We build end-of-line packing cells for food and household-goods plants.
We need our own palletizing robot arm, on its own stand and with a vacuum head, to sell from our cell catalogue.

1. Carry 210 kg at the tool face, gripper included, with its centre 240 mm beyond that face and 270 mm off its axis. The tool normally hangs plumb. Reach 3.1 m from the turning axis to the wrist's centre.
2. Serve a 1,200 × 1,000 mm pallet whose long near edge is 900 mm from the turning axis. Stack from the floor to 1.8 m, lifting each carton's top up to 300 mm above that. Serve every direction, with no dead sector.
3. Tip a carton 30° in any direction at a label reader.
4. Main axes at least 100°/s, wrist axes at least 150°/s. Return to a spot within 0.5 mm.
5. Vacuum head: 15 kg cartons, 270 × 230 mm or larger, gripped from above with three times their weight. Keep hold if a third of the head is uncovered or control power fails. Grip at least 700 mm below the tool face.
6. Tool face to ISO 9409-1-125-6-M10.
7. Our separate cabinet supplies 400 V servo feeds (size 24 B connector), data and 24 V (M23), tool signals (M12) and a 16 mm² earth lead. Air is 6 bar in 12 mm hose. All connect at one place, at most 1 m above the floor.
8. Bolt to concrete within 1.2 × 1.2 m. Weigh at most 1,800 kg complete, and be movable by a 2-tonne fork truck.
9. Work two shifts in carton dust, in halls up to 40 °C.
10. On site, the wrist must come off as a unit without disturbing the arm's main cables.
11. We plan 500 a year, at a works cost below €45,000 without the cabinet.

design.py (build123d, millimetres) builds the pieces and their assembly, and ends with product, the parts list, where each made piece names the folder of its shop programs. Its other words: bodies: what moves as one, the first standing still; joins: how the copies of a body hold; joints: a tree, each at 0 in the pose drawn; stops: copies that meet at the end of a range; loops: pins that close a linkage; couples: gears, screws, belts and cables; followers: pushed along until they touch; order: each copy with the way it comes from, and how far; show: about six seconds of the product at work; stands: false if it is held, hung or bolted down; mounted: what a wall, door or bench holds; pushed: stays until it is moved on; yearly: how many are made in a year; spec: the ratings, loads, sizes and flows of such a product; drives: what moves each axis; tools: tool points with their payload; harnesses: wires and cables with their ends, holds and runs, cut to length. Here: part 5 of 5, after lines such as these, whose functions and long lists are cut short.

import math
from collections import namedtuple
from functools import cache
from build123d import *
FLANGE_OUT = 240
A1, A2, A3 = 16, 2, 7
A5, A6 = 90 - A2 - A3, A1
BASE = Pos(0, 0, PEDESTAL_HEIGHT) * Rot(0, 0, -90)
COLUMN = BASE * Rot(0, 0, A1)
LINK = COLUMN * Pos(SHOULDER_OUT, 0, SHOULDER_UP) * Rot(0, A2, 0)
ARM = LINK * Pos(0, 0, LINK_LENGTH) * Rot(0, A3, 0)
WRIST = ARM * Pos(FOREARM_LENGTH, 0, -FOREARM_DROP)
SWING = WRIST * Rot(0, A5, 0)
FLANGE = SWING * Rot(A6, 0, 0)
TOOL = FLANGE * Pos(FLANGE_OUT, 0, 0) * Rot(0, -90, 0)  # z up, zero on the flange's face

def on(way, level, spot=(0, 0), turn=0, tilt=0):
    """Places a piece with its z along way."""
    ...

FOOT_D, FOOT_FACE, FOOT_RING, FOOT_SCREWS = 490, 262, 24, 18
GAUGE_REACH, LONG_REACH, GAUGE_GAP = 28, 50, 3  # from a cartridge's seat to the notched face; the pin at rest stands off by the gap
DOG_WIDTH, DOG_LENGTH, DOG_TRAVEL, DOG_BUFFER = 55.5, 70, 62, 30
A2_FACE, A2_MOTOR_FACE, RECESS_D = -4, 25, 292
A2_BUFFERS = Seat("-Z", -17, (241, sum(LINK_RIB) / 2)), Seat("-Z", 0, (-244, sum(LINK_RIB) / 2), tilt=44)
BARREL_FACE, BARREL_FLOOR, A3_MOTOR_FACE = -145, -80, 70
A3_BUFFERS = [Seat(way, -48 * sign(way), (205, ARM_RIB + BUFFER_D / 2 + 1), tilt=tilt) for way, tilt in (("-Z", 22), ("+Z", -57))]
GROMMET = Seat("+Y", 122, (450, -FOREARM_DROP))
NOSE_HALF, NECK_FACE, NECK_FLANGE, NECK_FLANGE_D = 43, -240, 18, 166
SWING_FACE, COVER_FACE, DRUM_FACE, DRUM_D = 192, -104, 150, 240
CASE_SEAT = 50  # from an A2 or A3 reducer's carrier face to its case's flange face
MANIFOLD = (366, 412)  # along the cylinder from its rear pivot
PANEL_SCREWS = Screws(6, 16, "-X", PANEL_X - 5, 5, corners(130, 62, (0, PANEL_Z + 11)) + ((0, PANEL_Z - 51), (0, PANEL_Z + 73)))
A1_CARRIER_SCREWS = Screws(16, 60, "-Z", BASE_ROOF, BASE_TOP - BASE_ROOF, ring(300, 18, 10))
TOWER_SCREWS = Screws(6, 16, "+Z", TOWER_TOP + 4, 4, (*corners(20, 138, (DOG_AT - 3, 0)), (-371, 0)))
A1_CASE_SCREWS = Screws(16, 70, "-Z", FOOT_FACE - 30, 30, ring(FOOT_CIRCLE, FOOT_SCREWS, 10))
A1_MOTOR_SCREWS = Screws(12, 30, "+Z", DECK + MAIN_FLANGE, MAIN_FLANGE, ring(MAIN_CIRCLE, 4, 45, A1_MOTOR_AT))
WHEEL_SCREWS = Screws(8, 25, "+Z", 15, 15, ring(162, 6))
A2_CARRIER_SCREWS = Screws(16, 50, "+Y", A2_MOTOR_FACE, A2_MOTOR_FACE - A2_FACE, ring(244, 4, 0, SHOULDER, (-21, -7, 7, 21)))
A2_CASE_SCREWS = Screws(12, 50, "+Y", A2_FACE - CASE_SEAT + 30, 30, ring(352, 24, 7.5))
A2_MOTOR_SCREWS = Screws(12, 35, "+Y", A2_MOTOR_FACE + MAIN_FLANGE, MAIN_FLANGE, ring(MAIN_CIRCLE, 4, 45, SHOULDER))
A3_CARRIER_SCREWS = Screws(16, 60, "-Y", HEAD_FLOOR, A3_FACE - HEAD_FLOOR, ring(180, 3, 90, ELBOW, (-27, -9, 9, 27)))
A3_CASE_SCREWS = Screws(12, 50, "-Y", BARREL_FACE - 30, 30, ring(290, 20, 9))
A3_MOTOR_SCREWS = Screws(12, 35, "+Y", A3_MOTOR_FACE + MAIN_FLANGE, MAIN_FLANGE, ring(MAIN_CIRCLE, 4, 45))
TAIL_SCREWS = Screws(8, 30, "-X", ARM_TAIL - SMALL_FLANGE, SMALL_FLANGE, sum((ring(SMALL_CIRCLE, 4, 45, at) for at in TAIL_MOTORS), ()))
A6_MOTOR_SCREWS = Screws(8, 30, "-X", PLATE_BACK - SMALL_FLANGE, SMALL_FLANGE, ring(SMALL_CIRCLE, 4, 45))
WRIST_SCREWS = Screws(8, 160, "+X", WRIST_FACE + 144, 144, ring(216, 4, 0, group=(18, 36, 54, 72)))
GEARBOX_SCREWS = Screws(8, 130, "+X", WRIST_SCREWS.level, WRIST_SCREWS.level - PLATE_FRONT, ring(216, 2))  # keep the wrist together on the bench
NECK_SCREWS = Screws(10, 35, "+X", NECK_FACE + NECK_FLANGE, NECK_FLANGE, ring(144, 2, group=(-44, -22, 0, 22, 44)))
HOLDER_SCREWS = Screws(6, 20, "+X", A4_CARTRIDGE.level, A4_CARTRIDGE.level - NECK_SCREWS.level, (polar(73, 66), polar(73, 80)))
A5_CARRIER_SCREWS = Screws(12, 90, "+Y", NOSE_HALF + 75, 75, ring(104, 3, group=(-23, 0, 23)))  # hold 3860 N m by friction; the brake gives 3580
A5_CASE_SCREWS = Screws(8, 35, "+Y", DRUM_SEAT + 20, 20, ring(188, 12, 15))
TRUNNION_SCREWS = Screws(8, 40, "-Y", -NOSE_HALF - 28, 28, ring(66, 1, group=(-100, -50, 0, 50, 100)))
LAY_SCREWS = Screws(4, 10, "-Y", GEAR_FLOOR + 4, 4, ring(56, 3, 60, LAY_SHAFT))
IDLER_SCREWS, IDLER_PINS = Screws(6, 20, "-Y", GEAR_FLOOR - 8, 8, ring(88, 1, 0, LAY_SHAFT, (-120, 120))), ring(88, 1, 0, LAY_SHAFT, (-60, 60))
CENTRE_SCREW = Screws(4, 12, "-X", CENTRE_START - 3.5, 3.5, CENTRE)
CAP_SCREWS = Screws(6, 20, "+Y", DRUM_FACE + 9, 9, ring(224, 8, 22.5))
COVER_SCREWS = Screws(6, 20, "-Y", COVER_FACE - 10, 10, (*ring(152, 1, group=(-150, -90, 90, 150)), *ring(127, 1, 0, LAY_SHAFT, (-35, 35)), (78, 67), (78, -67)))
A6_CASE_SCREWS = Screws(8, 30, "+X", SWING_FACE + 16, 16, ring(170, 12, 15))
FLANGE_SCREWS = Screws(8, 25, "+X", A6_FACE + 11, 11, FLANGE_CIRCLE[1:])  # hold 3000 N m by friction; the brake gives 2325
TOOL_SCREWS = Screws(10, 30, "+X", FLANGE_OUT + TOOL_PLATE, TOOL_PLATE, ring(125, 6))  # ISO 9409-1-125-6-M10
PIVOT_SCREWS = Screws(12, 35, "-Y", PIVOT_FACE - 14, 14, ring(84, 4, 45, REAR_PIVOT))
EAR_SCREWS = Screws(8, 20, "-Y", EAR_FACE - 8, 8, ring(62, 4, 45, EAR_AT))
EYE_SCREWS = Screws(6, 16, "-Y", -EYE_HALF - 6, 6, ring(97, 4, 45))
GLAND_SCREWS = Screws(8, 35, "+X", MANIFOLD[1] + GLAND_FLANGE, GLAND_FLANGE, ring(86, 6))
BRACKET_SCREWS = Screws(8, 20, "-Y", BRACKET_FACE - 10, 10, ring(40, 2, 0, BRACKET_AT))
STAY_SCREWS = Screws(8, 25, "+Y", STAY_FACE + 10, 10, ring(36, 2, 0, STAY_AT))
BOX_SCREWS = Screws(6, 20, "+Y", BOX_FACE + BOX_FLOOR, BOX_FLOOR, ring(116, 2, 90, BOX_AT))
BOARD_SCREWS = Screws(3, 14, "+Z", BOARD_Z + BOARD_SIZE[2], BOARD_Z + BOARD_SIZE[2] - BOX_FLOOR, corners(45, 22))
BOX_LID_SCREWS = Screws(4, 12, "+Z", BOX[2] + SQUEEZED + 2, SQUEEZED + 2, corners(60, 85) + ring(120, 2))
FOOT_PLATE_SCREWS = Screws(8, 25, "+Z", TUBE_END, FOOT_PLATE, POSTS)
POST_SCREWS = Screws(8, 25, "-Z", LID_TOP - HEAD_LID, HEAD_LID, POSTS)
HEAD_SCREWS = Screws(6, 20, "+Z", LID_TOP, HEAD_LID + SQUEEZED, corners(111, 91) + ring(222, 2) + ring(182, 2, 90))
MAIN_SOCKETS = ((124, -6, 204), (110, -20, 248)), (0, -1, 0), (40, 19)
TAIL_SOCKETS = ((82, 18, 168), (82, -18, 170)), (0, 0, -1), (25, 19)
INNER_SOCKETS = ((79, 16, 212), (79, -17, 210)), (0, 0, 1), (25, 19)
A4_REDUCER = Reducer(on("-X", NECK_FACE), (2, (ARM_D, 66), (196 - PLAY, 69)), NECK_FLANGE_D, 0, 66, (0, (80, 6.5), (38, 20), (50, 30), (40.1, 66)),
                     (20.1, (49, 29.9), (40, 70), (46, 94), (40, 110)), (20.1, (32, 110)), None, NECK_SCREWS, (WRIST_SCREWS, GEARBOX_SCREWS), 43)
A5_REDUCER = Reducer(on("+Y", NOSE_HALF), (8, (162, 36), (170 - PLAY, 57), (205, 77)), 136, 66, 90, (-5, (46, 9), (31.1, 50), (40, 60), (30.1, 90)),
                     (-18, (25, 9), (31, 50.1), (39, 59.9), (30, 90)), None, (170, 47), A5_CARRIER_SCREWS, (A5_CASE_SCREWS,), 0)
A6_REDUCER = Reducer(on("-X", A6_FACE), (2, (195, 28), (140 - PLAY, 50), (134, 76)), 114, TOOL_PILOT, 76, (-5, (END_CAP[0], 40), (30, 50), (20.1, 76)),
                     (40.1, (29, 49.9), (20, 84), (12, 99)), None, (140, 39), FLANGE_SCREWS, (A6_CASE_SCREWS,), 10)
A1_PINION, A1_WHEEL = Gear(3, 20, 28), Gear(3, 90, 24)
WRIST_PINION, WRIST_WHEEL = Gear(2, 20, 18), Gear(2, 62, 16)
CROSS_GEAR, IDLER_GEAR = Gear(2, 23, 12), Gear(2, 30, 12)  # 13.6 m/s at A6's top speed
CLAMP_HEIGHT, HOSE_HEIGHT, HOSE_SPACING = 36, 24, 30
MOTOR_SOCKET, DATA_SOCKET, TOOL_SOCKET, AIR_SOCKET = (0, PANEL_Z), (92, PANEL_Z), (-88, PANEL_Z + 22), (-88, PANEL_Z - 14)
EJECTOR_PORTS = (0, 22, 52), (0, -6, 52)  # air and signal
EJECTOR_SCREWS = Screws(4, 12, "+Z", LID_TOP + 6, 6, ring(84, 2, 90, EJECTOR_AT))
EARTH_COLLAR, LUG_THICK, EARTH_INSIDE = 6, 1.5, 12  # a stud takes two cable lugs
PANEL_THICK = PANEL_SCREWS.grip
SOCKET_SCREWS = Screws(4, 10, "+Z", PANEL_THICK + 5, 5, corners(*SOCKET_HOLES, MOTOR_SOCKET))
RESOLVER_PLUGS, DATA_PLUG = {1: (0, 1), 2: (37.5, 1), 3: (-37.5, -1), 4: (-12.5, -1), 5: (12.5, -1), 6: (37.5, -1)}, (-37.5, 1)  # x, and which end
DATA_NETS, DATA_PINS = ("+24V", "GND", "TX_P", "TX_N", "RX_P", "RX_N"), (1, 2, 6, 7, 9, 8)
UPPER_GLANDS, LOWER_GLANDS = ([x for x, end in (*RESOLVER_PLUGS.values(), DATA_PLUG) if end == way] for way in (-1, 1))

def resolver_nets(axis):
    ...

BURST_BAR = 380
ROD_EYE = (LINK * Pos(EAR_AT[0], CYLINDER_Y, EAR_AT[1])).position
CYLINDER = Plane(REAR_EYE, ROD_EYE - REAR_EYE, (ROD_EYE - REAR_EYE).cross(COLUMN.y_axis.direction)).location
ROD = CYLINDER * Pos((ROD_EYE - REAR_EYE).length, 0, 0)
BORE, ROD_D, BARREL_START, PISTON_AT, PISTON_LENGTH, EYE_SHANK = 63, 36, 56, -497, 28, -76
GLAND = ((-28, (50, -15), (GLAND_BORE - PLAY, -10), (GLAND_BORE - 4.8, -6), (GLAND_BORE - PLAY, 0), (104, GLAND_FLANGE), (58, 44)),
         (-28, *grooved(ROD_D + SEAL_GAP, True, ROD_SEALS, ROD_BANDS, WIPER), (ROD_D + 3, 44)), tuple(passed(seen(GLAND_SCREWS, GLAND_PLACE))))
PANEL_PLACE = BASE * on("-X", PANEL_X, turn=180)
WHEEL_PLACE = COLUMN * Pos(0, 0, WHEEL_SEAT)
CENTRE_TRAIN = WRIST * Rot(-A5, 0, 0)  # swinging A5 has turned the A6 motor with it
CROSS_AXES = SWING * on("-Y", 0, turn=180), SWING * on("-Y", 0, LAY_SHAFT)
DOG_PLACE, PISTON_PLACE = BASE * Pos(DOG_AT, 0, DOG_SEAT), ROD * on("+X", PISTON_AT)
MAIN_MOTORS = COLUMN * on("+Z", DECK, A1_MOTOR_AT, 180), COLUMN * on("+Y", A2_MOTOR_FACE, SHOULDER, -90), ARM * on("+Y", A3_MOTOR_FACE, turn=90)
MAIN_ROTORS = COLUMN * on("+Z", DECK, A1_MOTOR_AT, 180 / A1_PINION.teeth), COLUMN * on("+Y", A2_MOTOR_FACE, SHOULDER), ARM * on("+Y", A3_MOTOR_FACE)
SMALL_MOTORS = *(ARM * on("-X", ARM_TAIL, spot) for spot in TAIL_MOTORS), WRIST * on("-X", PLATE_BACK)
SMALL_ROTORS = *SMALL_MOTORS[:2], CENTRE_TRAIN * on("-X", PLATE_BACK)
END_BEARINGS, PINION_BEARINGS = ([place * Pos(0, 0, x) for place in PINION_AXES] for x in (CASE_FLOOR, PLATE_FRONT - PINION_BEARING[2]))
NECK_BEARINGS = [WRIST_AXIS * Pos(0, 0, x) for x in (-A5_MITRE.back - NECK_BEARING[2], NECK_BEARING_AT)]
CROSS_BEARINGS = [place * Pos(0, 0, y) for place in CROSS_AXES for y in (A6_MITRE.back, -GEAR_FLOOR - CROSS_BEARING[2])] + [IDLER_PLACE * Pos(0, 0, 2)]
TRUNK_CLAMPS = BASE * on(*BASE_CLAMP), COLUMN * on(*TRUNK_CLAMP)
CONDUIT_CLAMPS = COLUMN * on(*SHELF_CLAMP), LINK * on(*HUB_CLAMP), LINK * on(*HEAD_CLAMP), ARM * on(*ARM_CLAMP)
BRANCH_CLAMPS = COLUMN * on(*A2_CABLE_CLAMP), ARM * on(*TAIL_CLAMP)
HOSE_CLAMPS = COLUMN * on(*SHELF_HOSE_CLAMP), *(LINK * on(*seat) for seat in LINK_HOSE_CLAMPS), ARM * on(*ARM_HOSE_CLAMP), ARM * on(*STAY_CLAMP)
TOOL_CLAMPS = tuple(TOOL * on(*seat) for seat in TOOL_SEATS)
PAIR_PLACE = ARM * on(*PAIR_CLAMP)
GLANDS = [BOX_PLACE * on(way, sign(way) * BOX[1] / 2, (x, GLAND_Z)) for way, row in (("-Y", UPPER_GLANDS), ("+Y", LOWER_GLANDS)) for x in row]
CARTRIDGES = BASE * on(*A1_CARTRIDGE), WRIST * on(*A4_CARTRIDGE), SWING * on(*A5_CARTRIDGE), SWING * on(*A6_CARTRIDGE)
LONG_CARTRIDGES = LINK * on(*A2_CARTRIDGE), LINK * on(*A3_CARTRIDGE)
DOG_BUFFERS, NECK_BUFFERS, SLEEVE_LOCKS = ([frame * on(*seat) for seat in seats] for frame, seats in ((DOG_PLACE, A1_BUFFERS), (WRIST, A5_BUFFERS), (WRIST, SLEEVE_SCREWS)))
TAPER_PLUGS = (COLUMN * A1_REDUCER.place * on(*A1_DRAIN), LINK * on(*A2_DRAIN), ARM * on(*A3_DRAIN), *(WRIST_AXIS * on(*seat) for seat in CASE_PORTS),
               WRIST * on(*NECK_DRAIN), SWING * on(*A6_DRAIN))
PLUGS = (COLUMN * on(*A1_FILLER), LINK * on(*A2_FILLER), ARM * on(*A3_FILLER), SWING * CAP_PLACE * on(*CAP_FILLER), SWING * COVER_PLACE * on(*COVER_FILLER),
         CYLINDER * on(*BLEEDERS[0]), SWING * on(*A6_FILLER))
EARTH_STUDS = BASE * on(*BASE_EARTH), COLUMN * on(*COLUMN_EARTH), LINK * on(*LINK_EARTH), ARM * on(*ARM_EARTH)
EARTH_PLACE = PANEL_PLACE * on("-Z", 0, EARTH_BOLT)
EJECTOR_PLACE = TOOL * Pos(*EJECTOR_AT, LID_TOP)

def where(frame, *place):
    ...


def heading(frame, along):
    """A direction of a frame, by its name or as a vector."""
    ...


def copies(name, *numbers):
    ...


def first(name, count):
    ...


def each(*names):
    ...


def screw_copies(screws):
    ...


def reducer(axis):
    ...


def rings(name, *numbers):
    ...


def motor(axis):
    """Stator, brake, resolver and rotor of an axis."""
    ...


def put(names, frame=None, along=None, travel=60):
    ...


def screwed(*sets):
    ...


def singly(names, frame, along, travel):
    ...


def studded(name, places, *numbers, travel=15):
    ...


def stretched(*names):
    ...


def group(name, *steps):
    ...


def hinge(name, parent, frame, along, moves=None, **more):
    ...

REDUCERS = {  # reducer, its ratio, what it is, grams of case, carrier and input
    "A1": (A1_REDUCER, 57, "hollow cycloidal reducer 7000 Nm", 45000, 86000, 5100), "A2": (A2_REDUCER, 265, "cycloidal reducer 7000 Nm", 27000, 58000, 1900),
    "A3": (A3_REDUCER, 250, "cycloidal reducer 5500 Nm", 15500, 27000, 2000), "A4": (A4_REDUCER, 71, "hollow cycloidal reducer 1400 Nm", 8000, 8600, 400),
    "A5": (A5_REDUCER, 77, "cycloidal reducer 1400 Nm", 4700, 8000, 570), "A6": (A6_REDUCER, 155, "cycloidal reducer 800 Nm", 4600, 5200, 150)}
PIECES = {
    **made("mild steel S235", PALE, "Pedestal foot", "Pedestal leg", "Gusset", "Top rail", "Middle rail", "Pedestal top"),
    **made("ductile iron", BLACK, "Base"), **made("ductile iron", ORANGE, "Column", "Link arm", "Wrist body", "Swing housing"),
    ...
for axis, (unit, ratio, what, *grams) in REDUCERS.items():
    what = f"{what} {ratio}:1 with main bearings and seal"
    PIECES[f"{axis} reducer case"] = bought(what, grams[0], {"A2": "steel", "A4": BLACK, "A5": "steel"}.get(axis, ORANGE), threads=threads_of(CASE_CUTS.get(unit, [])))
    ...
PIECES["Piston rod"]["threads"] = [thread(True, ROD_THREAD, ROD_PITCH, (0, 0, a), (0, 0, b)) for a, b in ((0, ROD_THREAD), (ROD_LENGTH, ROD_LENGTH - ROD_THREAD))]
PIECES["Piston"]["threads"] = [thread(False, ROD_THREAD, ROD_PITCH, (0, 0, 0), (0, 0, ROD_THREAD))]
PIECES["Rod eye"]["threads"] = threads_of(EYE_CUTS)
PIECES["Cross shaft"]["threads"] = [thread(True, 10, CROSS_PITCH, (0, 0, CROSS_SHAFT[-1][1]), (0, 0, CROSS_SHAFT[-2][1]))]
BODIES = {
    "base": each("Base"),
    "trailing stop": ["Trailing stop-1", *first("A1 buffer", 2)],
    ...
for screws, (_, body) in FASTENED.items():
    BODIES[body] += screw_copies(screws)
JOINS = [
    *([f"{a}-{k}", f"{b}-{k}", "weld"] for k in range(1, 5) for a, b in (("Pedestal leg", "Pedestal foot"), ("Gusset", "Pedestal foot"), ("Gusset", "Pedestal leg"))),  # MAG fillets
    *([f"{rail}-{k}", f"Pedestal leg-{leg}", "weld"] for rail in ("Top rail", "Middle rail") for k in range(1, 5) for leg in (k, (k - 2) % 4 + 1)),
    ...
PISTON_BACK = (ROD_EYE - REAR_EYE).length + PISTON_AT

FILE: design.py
JOINTS = [
    hinge("A1", "base", COLUMN * Pos(0, 0, FOOT_FACE), "+Z", "column", range=[-185 - A1, 185 - A1]),
    hinge("A2", "column", LINK * Pos(0, A2_FACE - CASE_SEAT, 0), "+Y", "link arm", range=[-50 - A2, 85 - A2]),
    hinge("A3", "link arm", ARM * Pos(0, BARREL_FACE, 0), "+Y", "forearm", range=[-210 - A3, 65 - A3]),
    hinge("A4", "forearm", WRIST * Pos(NECK_FACE - 30, 0, 0), "+X", "wrist", range=[-350, 350]),
    hinge("A5", "wrist", SWING, "+Y", "swing", range=[-125 - A5, 125 - A5]),
    hinge("A6", "swing", SWING * Pos(SWING_FACE, 0, 0), "+X", "tool", range=[-350 - A6, 350 - A6]),
    {**hinge("trailing stop", "base", DOG_PLACE * Pos(0, 0, 12), "+Y"), "type": "slide", "range": [-DOG_TRAVEL, DOG_TRAVEL]},
    hinge("cylinder", "column", CYLINDER, "+Y", range=[-18, 15]),  # it has no stops, and swings as far as the link arm takes it
    {**hinge("piston", "cylinder", CYLINDER * Pos(MANIFOLD[1], 0, 0), "+X"), "type": "slide",
     "range": [BARREL_START - PISTON_BACK, MANIFOLD[1] + GLAND[0][0] - PISTON_LENGTH - PISTON_BACK]},
    hinge("A1 centre gear", "column", WHEEL_PLACE, "+Z"), hinge("A1 rotor", "column", MAIN_ROTORS[0], "+Z"),
    hinge("A2 rotor", "column", MAIN_ROTORS[1], "+Z"), hinge("A3 rotor", "forearm", MAIN_ROTORS[2], "+Z"),
    *(hinge(f"A{k + 4} rotor", "forearm", place, "-Z") for k, place in enumerate(SMALL_ROTORS)),
    *(hinge(f"A{k + 4} pinion", "forearm", place, "+Z") for k, place in enumerate(PINION_BEARINGS)),
    hinge("A4 input", "wrist", WRIST * A4_REDUCER.place * Pos(0, 0, 40), "-Z"), hinge("A5 tube", "forearm", NECK_BEARINGS[1], "+Z"),
    hinge("A5 input", "swing", WRIST * A5_REDUCER.place * Pos(0, 0, 40), "+Z"),
    hinge("A6 cross shaft", "swing", CROSS_BEARINGS[0], "-Z"), hinge("A6 lay shaft", "swing", CROSS_BEARINGS[2], "-Z"),
    hinge("A6 idler", "swing", CROSS_BEARINGS[4], "-Z"), hinge("A6 input", "swing", SWING * A6_REDUCER.place * Pos(0, 0, 60), "-Z")]


def geared(follows, drive, ratio, *between):
    return {"follows": follows, "drive": drive, "ratio": ratio, "between": list(between)}


def reduced(follows, axis, ratio, against="carrier"):
    return {**geared(follows, axis, ratio, f"{axis} reducer input-1", f"{axis} reducer {against}-1"), "unit": True}


WRIST_STAGE = -WRIST_WHEEL.teeth / WRIST_PINION.teeth
COUPLES = [  # the mitre pairs on the A5 axis also roll when A4 or A5 turns; the controller adds that to the A5 and A6 motors, which here follow their own axis only
    reduced("A1 centre gear", "A1", -REDUCERS["A1"][1]), geared("A1 rotor", "A1 centre gear", -A1_WHEEL.teeth / A1_PINION.teeth, "A1 pinion-1", "A1 centre wheel-1"),
    reduced("A2 rotor", "A2", -REDUCERS["A2"][1], "case"), reduced("A3 rotor", "A3", -REDUCERS["A3"][1]),
    reduced("A4 input", "A4", REDUCERS["A4"][1] - 1),
    geared("A4 pinion", "A4 input", WRIST_STAGE * REDUCERS["A4"][1] / (REDUCERS["A4"][1] - 1), "A4 pinion-1", "A4 wheel-1"),
    reduced("A5 input", "A5", -REDUCERS["A5"][1] - 1), geared("A5 tube", "A5 input", REDUCERS["A5"][1] / (REDUCERS["A5"][1] + 1), "A5 mitre gear-1", "A5 mitre gear-2"),
    geared("A5 pinion", "A5 tube", WRIST_STAGE, "A5 pinion-1", "A5 wheel-1"),
    *(geared(f"A{k} rotor", f"A{k} pinion", 1, f"Shaft coupling-{k - 1}", f"A{k} pinion-1") for k in (4, 5)),  # sliding splines
    reduced("A6 input", "A6", REDUCERS["A6"][1]), geared("A6 lay shaft", "A6 input", 1, "A6 mitre gear-3", "A6 mitre gear-4"),
    geared("A6 idler", "A6 lay shaft", -CROSS_GEAR.teeth / IDLER_GEAR.teeth, "Idler wheel-1", "Cross wheel-2"),
    geared("A6 cross shaft", "A6 idler", -IDLER_GEAR.teeth / CROSS_GEAR.teeth, "Cross wheel-1", "Idler wheel-1"), geared("A6 rotor", "A6 cross shaft", -1, "A6 mitre gear-1", "A6 mitre gear-2")]


def cross_unit(k, sleeve):
    """A cross shaft with its mitre gear, in its sleeve. The first bearing goes into the bare sleeve; each later press is backed at the shaft's other end."""
    frame = CROSS_AXES[k - 1]
    return [put(sleeve), put(rings("Cross", 2 * k - 1), frame, "-Z"), put(f"Cross shaft-{k}", frame, "+Z", 90), put(f"Small key-{2 * k + 1}", frame, "+X", 10),
            put(f"A6 mitre gear-{k + 1}", frame, "-Z"), put(f"Cross shaft seal-{k}", frame, "+Z"), put(rings("Cross", 2 * k), frame, "+Z"), put(f"Small key-{2 * k + 2}", frame, "+X", 10)]


ORDER = [
    put(first("Pedestal foot", 4)), put(first("Pedestal leg", 4), BASE, "+Z"), put(first("Gusset", 4), BASE, "+Z"),
    put(first("Middle rail", 4), BASE, "+Z", 400), put(first("Top rail", 4), BASE, "+Z", 150), put("Pedestal top-1", BASE, "+Z"), put(each("Base pin", "Diamond pin"), BASE, "+Z"),

    group("turntable", put(reducer("A1")), stretched("A1 O-ring-1"), put("Cable tube-1", BASE, "+Z", 300), put("A1 centre wheel-1", BASE, "+Z", 100), *screwed(WHEEL_SCREWS),
          put(rings("Centre gear", 1), BASE, "+Z"), put("Column-1", BASE, "+Z", 300), *screwed(A1_CASE_SCREWS), put("Tube seal-1", BASE, "+Z"), put("Edge guard-1", BASE, "-Z", 20), put("Edge guard-2", BASE, "+Z", 20),
          put("Base-1", BASE, "-Z", 100), *screwed(A1_CARRIER_SCREWS),
          put(each("Trunk clamp", "Earth stud"), BASE, "-Z"), put("Oil plug-1", BASE, "+Z", 400)),
    put("@turntable", BASE, "+Z"), *singly(first("Base washer", 8) + first("Base bolt", 8), BASE, "+Z", 80),
    group("A1 stop", put("Trailing stop-1"), *studded("A1 buffer", DOG_BUFFERS)), put("@A1 stop", BASE, "+Z", 70), put("Stop cover-1", BASE, "+Z", 20), *screwed(TOWER_SCREWS),
    group("A1 drive", put(motor(1)), put("A1 pinion-1", BASE, "-Z")), put("@A1 drive", BASE, "+Z", 320), *screwed(A1_MOTOR_SCREWS),
    group("shoulder", put(reducer("A2")), stretched("A2 O-ring-1"), put("Link arm-1", LINK, "-Y", 170), *screwed(A2_CASE_SCREWS),
          *(put(f"Buffer-{k + 1}", LINK * on(*seat), "+Z", 15) for k, seat in enumerate(A2_BUFFERS))),
    put("@shoulder", LINK, "-Y", 260), *screwed(A2_CARRIER_SCREWS), put(motor(2), LINK, "+Y", 260), *screwed(A2_MOTOR_SCREWS),
    group("A3 gear", put(reducer("A3")), stretched("A3 O-ring-1")),
    group("elbow", put("Forearm-1"), put("A3 input seal-1", ARM, "-Y", 100), put("@A3 gear", ARM, "-Y", 250), *screwed(A3_CASE_SCREWS),
          *(put(f"Buffer-{k + 3}", ARM * on(*seat), "+Z", 15) for k, seat in enumerate(A3_BUFFERS))),
    put("@elbow", ARM, "+Y", 100), *screwed(A3_CARRIER_SCREWS), put(motor(3), ARM, "+Y", 100), *screwed(A3_MOTOR_SCREWS),
    group("centre shaft", put("Centre shaft-1"), put("Small key-2", CENTRE_TRAIN, "+Y", 10), put("A6 mitre gear-1", WRIST, "+X"),  # pressed flush with the shaft's end, on a flat anvil
          put(rings("Thrust", 2), WRIST, "-X", 380)),
    group("neck", put("Neck sleeve-1"), put("Neck seal-1", WRIST, "-X"), put(rings("Neck", 1), WRIST, "+X"), put(rings("Neck", 2), WRIST, "-X"),
          put("A5 tube-1", WRIST, "+X", 340), stretched("Tube circlip-2"),  # shafts pass their seals in a thin sleeve that covers keyways, grooves and splines
          put("Centre shaft seal-1", WRIST, "-X"), put("Shaft needle bush-1", WRIST, "-X"), put("Shaft needle bush-2", WRIST, "+X"), put("Tube key-2", WRIST, "+Y", 10),
          put("A5 mitre gear-1", WRIST, "+X"), put("Mitre shim-1", WRIST, "+X"), put("@centre shaft", WRIST, "+X", 400), put(rings("Thrust", 1), WRIST, "-X", 40),
          put("Shaft wave spring-1", WRIST, "-X", 40), put("Small key-1", CENTRE_TRAIN, "+Y", 10)),
    *(group(f"pinion {k}", put(f"A{k + 3} pinion-1"), put(rings("Pinion", k), WRIST, "-X", 80), put(rings("Pinion end", k), WRIST, "+X")) for k in (1, 2)),
    group("motor plate", put("Wrist motor plate-1"), put(each("Gear case pin", "Gear case diamond pin"), WRIST, "+X")),
    group("trunnion", *cross_unit(1, "Trunnion-1"), put(rings("Fork", 1), WRIST, "+Y", 70)),
    group("lay shaft", *cross_unit(2, "Lay sleeve-1")),
    group("idler", put("Idler wheel-1"), put(rings("Cross", 5), WRIST, "-Y"), put("Idler stud-1", WRIST, "-Y"), put("Idler spacer-1", WRIST, "+Y"), put("Idler plate-1", WRIST, "+Y")),
    group("A4 gear", put(reducer("A4")), put("Tube needle bush-1", WRIST, "-X")),  # a sleeve through the carrier's bore backs the input shaft
    group("A5 gear", put(reducer("A5")), stretched("A5 O-ring-1"), put("A5 mitre gear-2", WRIST, "-Y")),
    group("A6 gear", put(reducer("A6")), put("Flange pin-1", SWING, "+X"), stretched("A6 O-ring-1"), put("A6 mitre gear-4", SWING, "-X"), put("A6 end cap-1", SWING, "+X")),
    group("flange", put("Tool flange-1"), put("Tool pin-1", SWING, "+X")),
    *(group(f"long shaft {k}", put(f"Drive shaft-{k}"), put(rings("Steady", k), WRIST, "-X", 550), put(copies("Shaft key", 2 * k - 1, 2 * k), WRIST, "+Y", 10), put(f"Shaft coupling-{k}", WRIST, "-X"),
            put(f"Shaft coupling-{k + 2}", WRIST, "+X")) for k in (1, 2)),
    group("wrist", put("Wrist body-1"), put("@neck", WRIST, "-X", 240), put("@A4 gear", WRIST, "-X", 180), *screwed(NECK_SCREWS),
          *studded("Sleeve screw", SLEEVE_LOCKS, travel=30), *studded("A5 buffer", NECK_BUFFERS),
          put("Wrist gear case-1", WRIST, "-X", 110), put(first("Pinion wave spring", 2), WRIST, "-X", 90),
          put("A4 wheel-1", WRIST, "-X", 80), stretched("Tube circlip-1"), put("Tube key-1", WRIST, "+Y", 10), put("A5 wheel-1", WRIST, "-X"), *singly(["@pinion 1", "@pinion 2", "@motor plate"], WRIST, "-X", 90),
          *screwed(GEARBOX_SCREWS), put(first("Pinion seal", 2), WRIST, "-X"), put("A6 coupling-1", WRIST, "-X"), put(screw_copies(CENTRE_SCREW), WRIST, "-X"), put(motor(6), WRIST, "-X"),
          *singly(screw_copies(A6_MOTOR_SCREWS), WRIST, "-X", 40)),
    put("@wrist", WRIST, "+X", 280), put(screw_copies(WRIST_SCREWS), WRIST, "+X", 220),
    put("Gauge holder-1", WRIST, "+X", 20), *screwed(HOLDER_SCREWS),
    put("Swing housing-1", SWING, "+X", 200), put("A5 pin-1", WRIST, "+Y", 130), put("@A5 gear", WRIST, "+Y", 140), *screwed(A5_CARRIER_SCREWS),
    put("Fork seal-1", WRIST, "-Y", 70), put("@trunnion", WRIST, "-Y", 100), *screwed(TRUNNION_SCREWS, A5_CASE_SCREWS),  # the fork has settled on its bearing before the case is tightened
    put("@lay shaft", WRIST, "-Y", 100), *screwed(LAY_SCREWS), put(each("Idler plate pin", "Idler diamond pin"), WRIST, "-Y"), put("@idler", WRIST, "-Y"), *screwed(IDLER_SCREWS),
    put(first("Cross wheel", 2), WRIST, "-Y"), put(first("Wheel nut", 2), WRIST, "-Y"),
    put("@A6 gear", SWING, "+X", 90), *screwed(A6_CASE_SCREWS), put("@flange", SWING, "+X"), *screwed(FLANGE_SCREWS),
    put("Cap gasket-1", WRIST, "+Y"), put("Drum cap-1", WRIST, "+Y"), put("Cover gasket-1", WRIST, "-Y"), put("Oval cover-1", WRIST, "-Y"), *screwed(CAP_SCREWS, COVER_SCREWS),
    put("@long shaft 1", ARM, "-X", 1180), put("@long shaft 2", ARM, "-X", 1180), put(motor(4), ARM, "-X"), put(motor(5), ARM, "-X"), put(screw_copies(TAIL_SCREWS), ARM, "-X", 260),
    put("Pivot pin-1", COLUMN, "-Y"), *screwed(PIVOT_SCREWS),
    group("piston", put("Piston rod-1"), stretched("Thread seal-1"), put("Piston-1", ROD, "-X"), stretched("Piston seal-1", *first("Piston guide ring", 2))),
    group("rod guide", put("Rod guide-1"), stretched("Bore seal-1", "Rod wiper-1", *first("Rod seal", 2), *first("Rod guide ring", 2))),
    group("counterbalance", put("Cylinder barrel-1"), put("Manifold-1", ROD, "+X"), put("Cylinder eye-1", ROD, "-X"), put("@piston", ROD, "+X", 340), put("@rod guide", ROD, "+X", 200),
          *screwed(GLAND_SCREWS), put("Rod eye-1", ROD, "+X"), put(rings("Eye", 1), ROD, "-Y"), put(rings("Pivot", 1), ROD, "-Y"), put(first("Accumulator", 2), ROD, "-X", 20),
          put(each("Pressure gauge", "Fill valve"), ROD, "-Y"), put(["Oil plug-6", "Breather-1"], ROD, "+Z"), put("Burst disc-1", ROD, "-Z")),
    {**put("@counterbalance", ROD, "-Y", 200), "turn": {"at": where(CYLINDER, 0, 0, 0), "axis": heading(CYLINDER, "+Y"), "angle": 12}},
    stretched("Circlip-1"), put("Eye cover-1", ROD, "-Y"), put("Rod pin-1", ROD, "-Y", 130), *screwed(EYE_SCREWS, EAR_SCREWS),
    put("Conduit bracket-1", COLUMN, "-Y"), put("Hose stay-1", ARM, "+Y"), *screwed(BRACKET_SCREWS, STAY_SCREWS), put(each("Grommet", "Coupler holder"), ARM, "+Y"), put("Blanking cap-1", ARM, "-Y", 20),
    put("Core hole cap-1", LINK, "+Y", 20), *studded("Earth stud", EARTH_STUDS, 2, 3, 4),
    put("Resolver box-1", COLUMN, "+Y"), *screwed(BOX_SCREWS), put(first("Board spacer", 4), COLUMN, "+Y"), put("Resolver board-1", COLUMN, "+Y"), *screwed(BOARD_SCREWS),
    put(first("Cable gland", 4), COLUMN, "+Z", 15), put(copies("Cable gland", 5, 6, 7), COLUMN, "-Z", 15),
    group("connector plate", put("Connector plate-1"), put(each("Motor socket", "Data socket", "Tool socket", "Air socket"), BASE, "-X"), *screwed(SOCKET_SCREWS),
          put("Earth bolt-1", BASE, "-X", 20), put("Earth nut-1", BASE, "+X", 20)),
    group("extension", put("Extension tube-1"), put("Tool adapter-1", TOOL, "+Z"), put("Extension foot-1", TOOL, "-Z")),
    group("vacuum head", put("Head lid-1"), put(first("Head post", 4), TOOL, "+Z"), *screwed(POST_SCREWS), put("Head gasket-1", TOOL, "-Z"), put("Vacuum chamber-1", TOOL, "-Z"),
          *screwed(HEAD_SCREWS), put("Foam mat-1", TOOL, "-Z"), put("Ejector-1", TOOL, "+Z"), *screwed(EJECTOR_SCREWS)),
    put("@extension", TOOL, "-Z"), *singly(screw_copies(TOOL_SCREWS), TOOL, "-Z", 40), put("@vacuum head", TOOL, "-Z"), *screwed(FOOT_PLATE_SCREWS),
    *studded("Trunk clamp", TRUNK_CLAMPS, 2), *studded("Conduit clamp", CONDUIT_CLAMPS), *studded("Branch clamp", BRANCH_CLAMPS), *studded("Hose clamp", HOSE_CLAMPS),
    *studded("Tool clamp", TOOL_CLAMPS), *studded("Zeroing cartridge", CARTRIDGES, travel=GAUGE_REACH), *studded("Long zeroing cartridge", LONG_CARTRIDGES, travel=LONG_REACH),
    *studded("Taper plug", TAPER_PLUGS), *studded("Oil plug", PLUGS, 2, 3, 4, 7, 5),
    # The cable set is laid now, and its trunk clamped through the base's open window. Its tails reach out of that, so the plate is wired outside and goes on last.
    put("@connector plate", BASE, "-X"), *screwed(PANEL_SCREWS),
    put("Box gasket-1", COLUMN, "+Y"), put("Box lid-1", COLUMN, "+Y"), *screwed(BOX_LID_SCREWS)]


# ---------------------------------------------------------------- wiring
# The cabinet stands apart, with the drives and the two-channel stop circuit, which takes their torque and the brakes' supply away.
# Motor socket: 3 x 400 V and earth from six drives, and six brake outputs of 24 V, 1 A; six cores to each motor.
# A1..A3 draw 24 A at rated torque and 56 A for a second, on 10 mm2 and M40 plugs; A4..A6 9 A and 20 A, on 2.5 mm2 and M23 plugs. All six carry the rated current at once, without end.
# Earth bolt: 10 mm2 bonding leads with ring lugs to the base, and along the cable set to column, link arm and forearm; no 400 V core goes further.
# Data socket: 24 V, 0.5 A and RS-422 to the resolver board, which makes 12 V and 3.3 V; one screened cable from it to each resolver and winding sensor.
# Tool socket: 24 V, 0.3 A, the output to the ejector's valve and the input from its vacuum switch. Air socket: 6 bar to the ejector.
def way_points(frame, *places):
    return [where(frame, *place) for place in places]


def plug(copy, kind, frame, place, out, **more):
    return {"on": copy, "by": kind, "at": where(frame, *place), "out": heading(frame, out), **more}


def hold(frame, place, along, copy=None):
    return {**({"by": copy} if copy else {}), "at": where(frame, *place), "along": heading(frame, along)}


def sleeved(bore, *via):
    return {"via": list(via), "cover": f"conduit {bore}"}


def braided(*via):
    return {"via": list(via), "cover": "braid"}


def cable(kind, d, start, end, nets, colours, amps, end_pins=range(1, 9)):
    return {"kind": f"{kind} screened robot cable", "d": d, "from": start, "to": end,
            "cores": [[net, str(k + 1), str(pin), colour, load] for k, (net, pin, colour, load) in enumerate(zip(nets, end_pins, colours, amps))]}


def motor_plug(axis, k):
    mouths, out, _ = MAIN_SOCKETS if axis <= 3 else TAIL_SOCKETS if axis < 6 else INNER_SOCKETS
    return plug(motor(axis)[0], ("M40 6" if axis <= 3 else "M23 6", "M17 8")[k], (MAIN_MOTORS + SMALL_MOTORS)[axis - 1], mouths[k], out, keyed=f"coding {axis}")


def coupler(k, out, mate):
    """One half of a plug pair in the A6 motor's leads."""
    return {"by": ("M23 6", "M17 8")[k], "at": where(PAIR_PLACE, 0, HOSE_SPACING * (0.5 - k), HOSE_HEIGHT), "out": heading(ARM, out), "body": "forearm", "mates": mate, "after": "Oil plug-5"}


def gland(x, end):
    k = UPPER_GLANDS.index(x) if end < 0 else len(UPPER_GLANDS) + LOWER_GLANDS.index(x)
    return hold(GLANDS[k], (0, 0, 9), "+Z", f"Cable gland-{k + 1}")


def earth_lug(k, out, layer=0):
    """A ring lug on an earth stud; 0 is the earth bolt's inner end."""
    place, copy = (EARTH_STUDS[k - 1] * Pos(0, 0, EARTH_COLLAR), f"Earth stud-{k}") if k else (EARTH_PLACE, "Earth bolt-1")
    return {"on": copy, "by": "ring M8", "at": where(place, 0, 0, layer * LUG_THICK), "out": heading((BASE, BASE, COLUMN, LINK, ARM)[k], out), "row": heading(place, "+Z")}


def bond(start, end):
    return ["PE", f"{start}.1", f"{end}.1", "10 mm2 green-yellow flex 600 V", 0]


def board_plug(k):
    return {"board": "Resolver board-1", "ref": f"J{k}", "fitted_in_place": True, "keyed": "reaches only the socket in line with its gland"}  # the six resolver plugs are alike, with one pin-out


SIGNAL_COLOURS = "white", "brown", "green", "yellow", "grey", "pink", "blue", "red"


def resolver_cable(axis, start=None):
    return cable("8x0.25", 6.8, start or f"J{axis}", f"R{axis}", resolver_nets(axis), SIGNAL_COLOURS, [0.05] * 8)


def power_wires(axis, lead=False):
    """Fine-stranded single cores, which bear the joints' twist; a copper braid screens them where they leave the conduit."""
    (size, amps), pin = (10, 24) if axis <= 3 else (2.5, 9), 1 if lead else 6 * axis - 5
    cores = ("U", size, "brown", amps), ("V", size, "black", amps), ("PE", size, "green-yellow", 0), ("BRAKE+", 0.75, "red", 1), ("BRAKE-", 0.75, "blue", 1), ("W", size, "grey", amps)
    return [[f"{net}{axis}", f"power.{pin + k}", f"M{axis}.{k + 1}", f"{mm2} mm2 {colour} flex 600 V", load] for k, (net, mm2, colour, load) in enumerate(cores)]


SERVICE_LOOPS = {  # length and way of each tail in the base; they let the connector plate come 150 off
    "power": (330, (-335, 40, 85), (-300, 115, 60), (-262, 40, 85)),
    "data": (420, (-270, -110, 100), (-240, -170, 70), (-300, -150, 50), (-300, -40, 80)),
    "tool": (400, (-280, 110, 130), (-240, 165, 130), (-290, 140, 130), (-290, 40, 125)),
    "supply": (460, (-280, 120, 90), (-225, 190, 50), (-300, 190, 30), (-310, 50, 50)),
    "PE plate": (370, (-360, 0, 145), (-320, 100, 140), (-275, 40, 135))}
WRIST_LOOP = (-520, 55, 255), (-620, 100, 25), (-690, 115, -205), (-600, 90, -375), (-430, 55, -340), (-290, 30, -180), (-150, 10, -95)  # it hangs behind the extension


def dress(k, end):
    """One of the two hoses that run side by side to the vacuum head."""
    s = HOSE_SPACING * (k - 0.5)
    return [sleeved(17, "rear", (990, 1048)[k], *way_points(COLUMN, (-560 - s, -60, 420), (-470 - s, -300 - s, 340), (-220, -440 - s, 350)), f"{end} 1"),
            sleeved(17, f"{end} 1", (830, 810)[k], *way_points(COLUMN, (200, -480 - s, 350), (350 - s, -500 - s, 480), (365 - s, -470, 680)), f"{end} 2"),
            sleeved(17, f"{end} 2", 813, *way_points(LINK, (-s, -468, 600)), f"{end} 3"),
            sleeved(17, f"{end} 3", (1070, 1060)[k], *way_points(LINK, (10 - s, -475, 1250), (130 - s, -450, 1430 + s)), *way_points(ARM, (320 + s, -290, 130)), f"{end} 4"),
            sleeved(17, f"{end} 4", (665, 610)[k], *way_points(ARM, (420 + s, 90, 125 - s), (680, 160, 140 - s)), f"{end} 5"),
            sleeved((14, 10)[k], f"{end} 5", 1630, *way_points(TOOL, *((x, y - s, z) for x, y, z in WRIST_LOOP)), f"{end} 6"),  # slack for all of A4, more than palletizing needs
            sleeved((14, 10)[k], f"{end} 6", 250, f"{end} 7"), [f"{end} 7", (237, 200)[k], end]]


HARNESSES = [
    {"name": "Cable set", "after": "Oil plug-5",
     "ends": {"power": plug("Motor socket-1", "ferrule", PANEL_PLACE, (*MOTOR_SOCKET, PANEL_THICK - 22), "-Z",
                            pins={str(k + 1): where(PANEL_PLACE * Pos(*MOTOR_SOCKET), 11 * (k // 4 - 4), 8 * (k % 4 - 1.5), PANEL_THICK - 22) for k in range(36)}),
              "data": plug("Data socket-1", "M23 8", PANEL_PLACE, (*DATA_SOCKET, PANEL_THICK - 20), "-Z"),
              "tool": plug("Tool socket-1", "M12 4", PANEL_PLACE, (*TOOL_SOCKET, PANEL_THICK - 20), "-Z"),
              "supply": plug("Air socket-1", "fitting", PANEL_PLACE, (*AIR_SOCKET, PANEL_THICK - 20), "-Z"),
              "air": plug("Ejector-1", "fitting", EJECTOR_PLACE, EJECTOR_PORTS[0], "+Z"), "valve": plug("Ejector-1", "M12 4", EJECTOR_PLACE, EJECTOR_PORTS[1], "+Z"),
              **{f"M{axis}": motor_plug(axis, 0) for axis in range(1, 6)}, **{f"R{axis}": motor_plug(axis, 1) for axis in range(2, 6)},
              "M6": coupler(0, "+Z", "A6 motor leads.power"), "R6": coupler(1, "+Z", "A6 motor leads.signal"),
              "PE plate": earth_lug(0, "+Y"), "PE column in": earth_lug(2, "+Y"), "PE column out": earth_lug(2, "-X", 1),
              "PE link in": earth_lug(3, "-Z"), "PE link out": earth_lug(3, (-1, 0, -1), 1), "PE forearm": earth_lug(4, (1, 0, 1)),
              **{f"J{k}": board_plug(k) for k in range(2, 8)}},
     "holds": {"base": hold(TRUNK_CLAMPS[0], (0, 0, CLAMP_HEIGHT), "+X", "Trunk clamp-1"), "rear": hold(TRUNK_CLAMPS[1], (0, 0, CLAMP_HEIGHT), "+X", "Trunk clamp-2"),
               **{name: hold(CONDUIT_CLAMPS[k], (0, 0, CLAMP_HEIGHT), "+X", f"Conduit clamp-{k + 1}") for k, name in enumerate(("shelf", "hub", "head", "arm"))},
               **{name: hold(BRANCH_CLAMPS[k], (0, 0, HOSE_HEIGHT), "+X", f"Branch clamp-{k + 1}") for k, name in enumerate(("side", "tail"))},
               **{f"{end} {n + 1}": hold(place, (0, HOSE_SPACING * (k - 0.5) * (-1, 1, 1, -1, 1, 1, 1)[n], HOSE_HEIGHT), "+X", copy)
                  for k, end in enumerate(("air", "valve")) for n, (place, copy) in enumerate(zip(HOSE_CLAMPS + TOOL_CLAMPS, first("Hose clamp", 5) + first("Tool clamp", 2)))},
               **{f"gland {axis}": gland(*RESOLVER_PLUGS[axis]) for axis in range(2, 7)}, "gland 7": gland(*DATA_PLUG)},
     "runs": [*({"via": [end, length, *way_points(BASE, *loop), "base"], **({"cover": "ties"} if end == "power" else {})} for end, (length, *loop) in SERVICE_LOOPS.items()),
              ["rear", 245, *way_points(COLUMN, (-500, -25, 725), (-450, -25, 735)), "PE column in"], ["rear", 195, *way_points(COLUMN, (-520, -55, 705)), "PE column out"],
              ["hub", 245, *way_points(LINK, (30, -248, 88), (50, -242, 40), (62, -238, -22)), "PE link in"], ["hub", 130, *way_points(LINK, (35, -250, -5)), "PE link out"],
              ["arm", 245, *way_points(ARM, (260, 60, 135)), "PE forearm"],
              sleeved(40, "base", 1575, *way_points(BASE, (-60, 0, 140), (0, 0, 260)), *way_points(COLUMN, (-14, 0, 520), (-42, 0, 790), (-280, 0, 955), (-520, 0, 820)), "rear"),
              *([f"J{k}", 56, f"gland {k}"] for k in range(2, 8)),
              *([f"gland {axis}", 290 + 30 * axis, *way_points(COLUMN, (-480 + RESOLVER_PLUGS[axis][0], 130, 830 + RESOLVER_PLUGS[axis][0] / 2), (-540, 45, 770)), "rear"] for axis in range(3, 7)),
              ["rear", 440, *way_points(COLUMN, (-540, 20, 470), (-495, 110, 400)), "gland 7"],
              braided("rear", 900, *way_points(COLUMN, (-520, 30, 450), (-400, 170, 385), (-295, 255, 525), (-289, 215, 695)), "M1"),
              braided("rear", 900, *way_points(COLUMN, (-510, 30, 440), (-360, 190, 385), (-150, 250, 500)), "side"),
              ["gland 2", 545, *way_points(COLUMN, (-320, 195, 420), (-160, 228, 520)), "side"],
              braided("side", 322, *way_points(COLUMN, (160, 236, 692)), "M2"), ["side", 322, *way_points(COLUMN, (175, 260, 690)), "R2"],
              sleeved(32, "rear", 805, *way_points(COLUMN, (-522, -55, 475), (-400, -215, 405), (-200, -305, 375)), "shelf"),
              sleeved(32, "shelf", 830, *way_points(COLUMN, (220, -315, 350), (385, -290, 440), (365, -272, 600)), "hub"),
              sleeved(32, "hub", 1236, *way_points(LINK, (0, -300, 650), (0, -275, 1150)), "head"),
              sleeved(32, "head", 930, *way_points(LINK, (5, -365, 1410), (140, -440, 1470)), *way_points(ARM, (280, -290, 150)), "arm"),
              braided("arm", 585, *way_points(ARM, (270, 150, 110), (240, 265, -70)), "M3"), ["arm", 640, *way_points(ARM, (295, 170, 110), (240, 305, -70)), "R3"],
              braided("arm", 388, *way_points(ARM, (235, 85, 142)), "tail"),
              braided("tail", 322, *way_points(ARM, (-160, 100, 75)), "M4"), ["tail", 322, *way_points(ARM, (-165, 92, 100)), "R4"],
              braided("tail", 428, *way_points(ARM, (-160, 112, -10)), "M5"), ["tail", 415, *way_points(ARM, (-175, 122, 10)), "R5"],
              braided("arm", 240, *way_points(ARM, (295, 90, 135)), "M6"), ["arm", 252, *way_points(ARM, (300, 55, 145), (328, 122, 108)), "R6"],
              *dress(0, "air"), *dress(1, "valve")],
     "wires": [wire for axis in range(1, 7) for wire in power_wires(axis)] + [bond("PE plate", "PE column in"), bond("PE column out", "PE link in"), bond("PE link out", "PE forearm")],
     "cables": [*(resolver_cable(axis) for axis in range(2, 7)),
                cable("8x0.25", 6.8, "data", "J7", DATA_NETS, SIGNAL_COLOURS, (0.5, 0.5, 0.05, 0.05, 0.05, 0.05), DATA_PINS),
                cable("4x0.34", 5.7, "tool", "valve", ("TOOL 24V", "RELEASE", "TOOL 0V", "VACUUM OK"), ("brown", "white", "blue", "black"), (0.3, 0.1, 0.3, 0.05)),
                {"kind": "PU hose 12x8", "d": 12, "from": "supply", "to": "air"}]},
    # These leads are plugged to the A6 motor on the bench. They are over 700 long, so they reach out through the grommet's open hole with the wrist still 280 off the forearm.
    {"name": "A6 motor leads", "after": motor(6)[0],
     "ends": {"M6": motor_plug(6, 0), "R6": motor_plug(6, 1), "power": coupler(0, "-Z", "Cable set.M6"), "signal": coupler(1, "-Z", "Cable set.R6")},
     "holds": {"grommet": {**hold(ARM * on(*GROMMET), (0, 0, -5), "+Z", "Grommet-1"), "after": "Grommet-1"}},
     "runs": [braided("grommet", 296, *way_points(ARM, (540, 35, -50)), "M6"), ["grommet", 304, *way_points(ARM, (540, 40, -30)), "R6"],
              braided("power", 440, *way_points(ARM, (325, 200, -160), (410, 270, -100)), "grommet"), ["signal", 410, *way_points(ARM, (350, 190, -150), (420, 250, -100)), "grommet"]],
     "wires": power_wires(6, lead=True), "cables": [resolver_cable(6, "signal")]},
    {"name": "Base earth lead", "after": "Earth stud-1", "ends": {"PE plate": earth_lug(0, "-Y", 1), "PE base": earth_lug(1, "-X")},
     "runs": [["PE plate", 540, *way_points(BASE, (-330, -90, 140), (-250, -150, 60), (-160, -110, 130)), "PE base"]], "wires": [bond("PE plate", "PE base")]},
    {"name": "A1 resolver cable", "after": "Oil plug-5", "ends": {"J1": board_plug(1), "R1": motor_plug(1, 1)}, "holds": {"gland 1": gland(*RESOLVER_PLUGS[1])},
     "runs": [["J1", 56, "gland 1", 575, *way_points(COLUMN, (-370, 215, 425), (-310, 225, 540), (-280, 190, 730)), "R1"]], "cables": [resolver_cable(1)]}]


def stack(a1, a2, a3, a6, seconds):
    return {"move": {"A1": a1, "A2": a2, "A3": a3, "A4": 0, "A5": -a2 - a3, "A6": a6}, "seconds": seconds}


product = {
    "name": "Six-axis palletizing robot, 210 kg, 3.1 m",
    "yearly": 500,
    "pieces": PIECES,
    "bodies": BODIES,
    "joins": JOINS,
    "joints": JOINTS,
    "loops": [{"between": ["piston", "link arm"], "at": list(ROD_EYE), "axis": heading(LINK, "+Y")}],
    "couples": COUPLES,
    "followers": [{"joint": "trailing stop", "between": ["Trailing stop-1", "Column-1"], "pushed": True}],
    "stops": [{"joint": "trailing stop", "at": DOG_TRAVEL, "between": ["A1 buffer-1", "Base-1"]}, {"joint": "trailing stop", "at": -DOG_TRAVEL, "between": ["A1 buffer-2", "Base-1"]},
              {"joint": "piston", "at": JOINTS[8]["range"][0], "between": ["Piston-1", "Cylinder eye-1"]}, {"joint": "piston", "at": JOINTS[8]["range"][1], "between": ["Piston-1", "Rod guide-1"]}],
    # rated is what an axis holds without end; speed is reached for a second at a time, on the motors' peak curve.
    # The A6 motor turns with A4 as well as with A5; A2's ratings leave out the counterbalance
    "drives": [{"joint": f"A{k}", "by": motor(k)[::3], "rated": rated, "peak": peak, "speed": speed, "brake": True, **({"with": f"A{k - 1}"} if k > 4 else {})}
               for k, rated, peak, speed in ((1, 6500, 14000, 123), (2, 6800, 16000, 115), (3, 5500, 12000, 112), (4, 1300, 2800, 179), (5, 1400, 3000, 172), (6, 800, 1600, 219))],
    "tools": [{"on": "Tool flange-1", "at": where(FLANGE, FLANGE_OUT, 0, 0), "payload_kg": 210}],
    "harnesses": HARNESSES,
    "order": ORDER,
    "show": [stack(0, 14, 8, 0, 0.9), stack(0, -4, -6, 0, 0.8),
             {"move": {"A1": -50, "A2": -12, "A3": -14, "A4": 40, "A5": -15, "A6": -40}, "seconds": 1},
             stack(-110, 22, -28, -200, 1.2), stack(-110, 56, -38, -200, 1), stack(-110, 15, -25, -200, 0.8),
             stack(0, 0, 0, 0, 1.4)],
    "stands": False,
    "mounted": first("Pedestal foot", 4),
    "spec": {"grams": 1150000 + 350000,
             "mates": [["Tool flange-1", "PCD 125"]], "loads": [{"in": "Cylinder barrel-1", "bar": BURST_BAR}]},
}
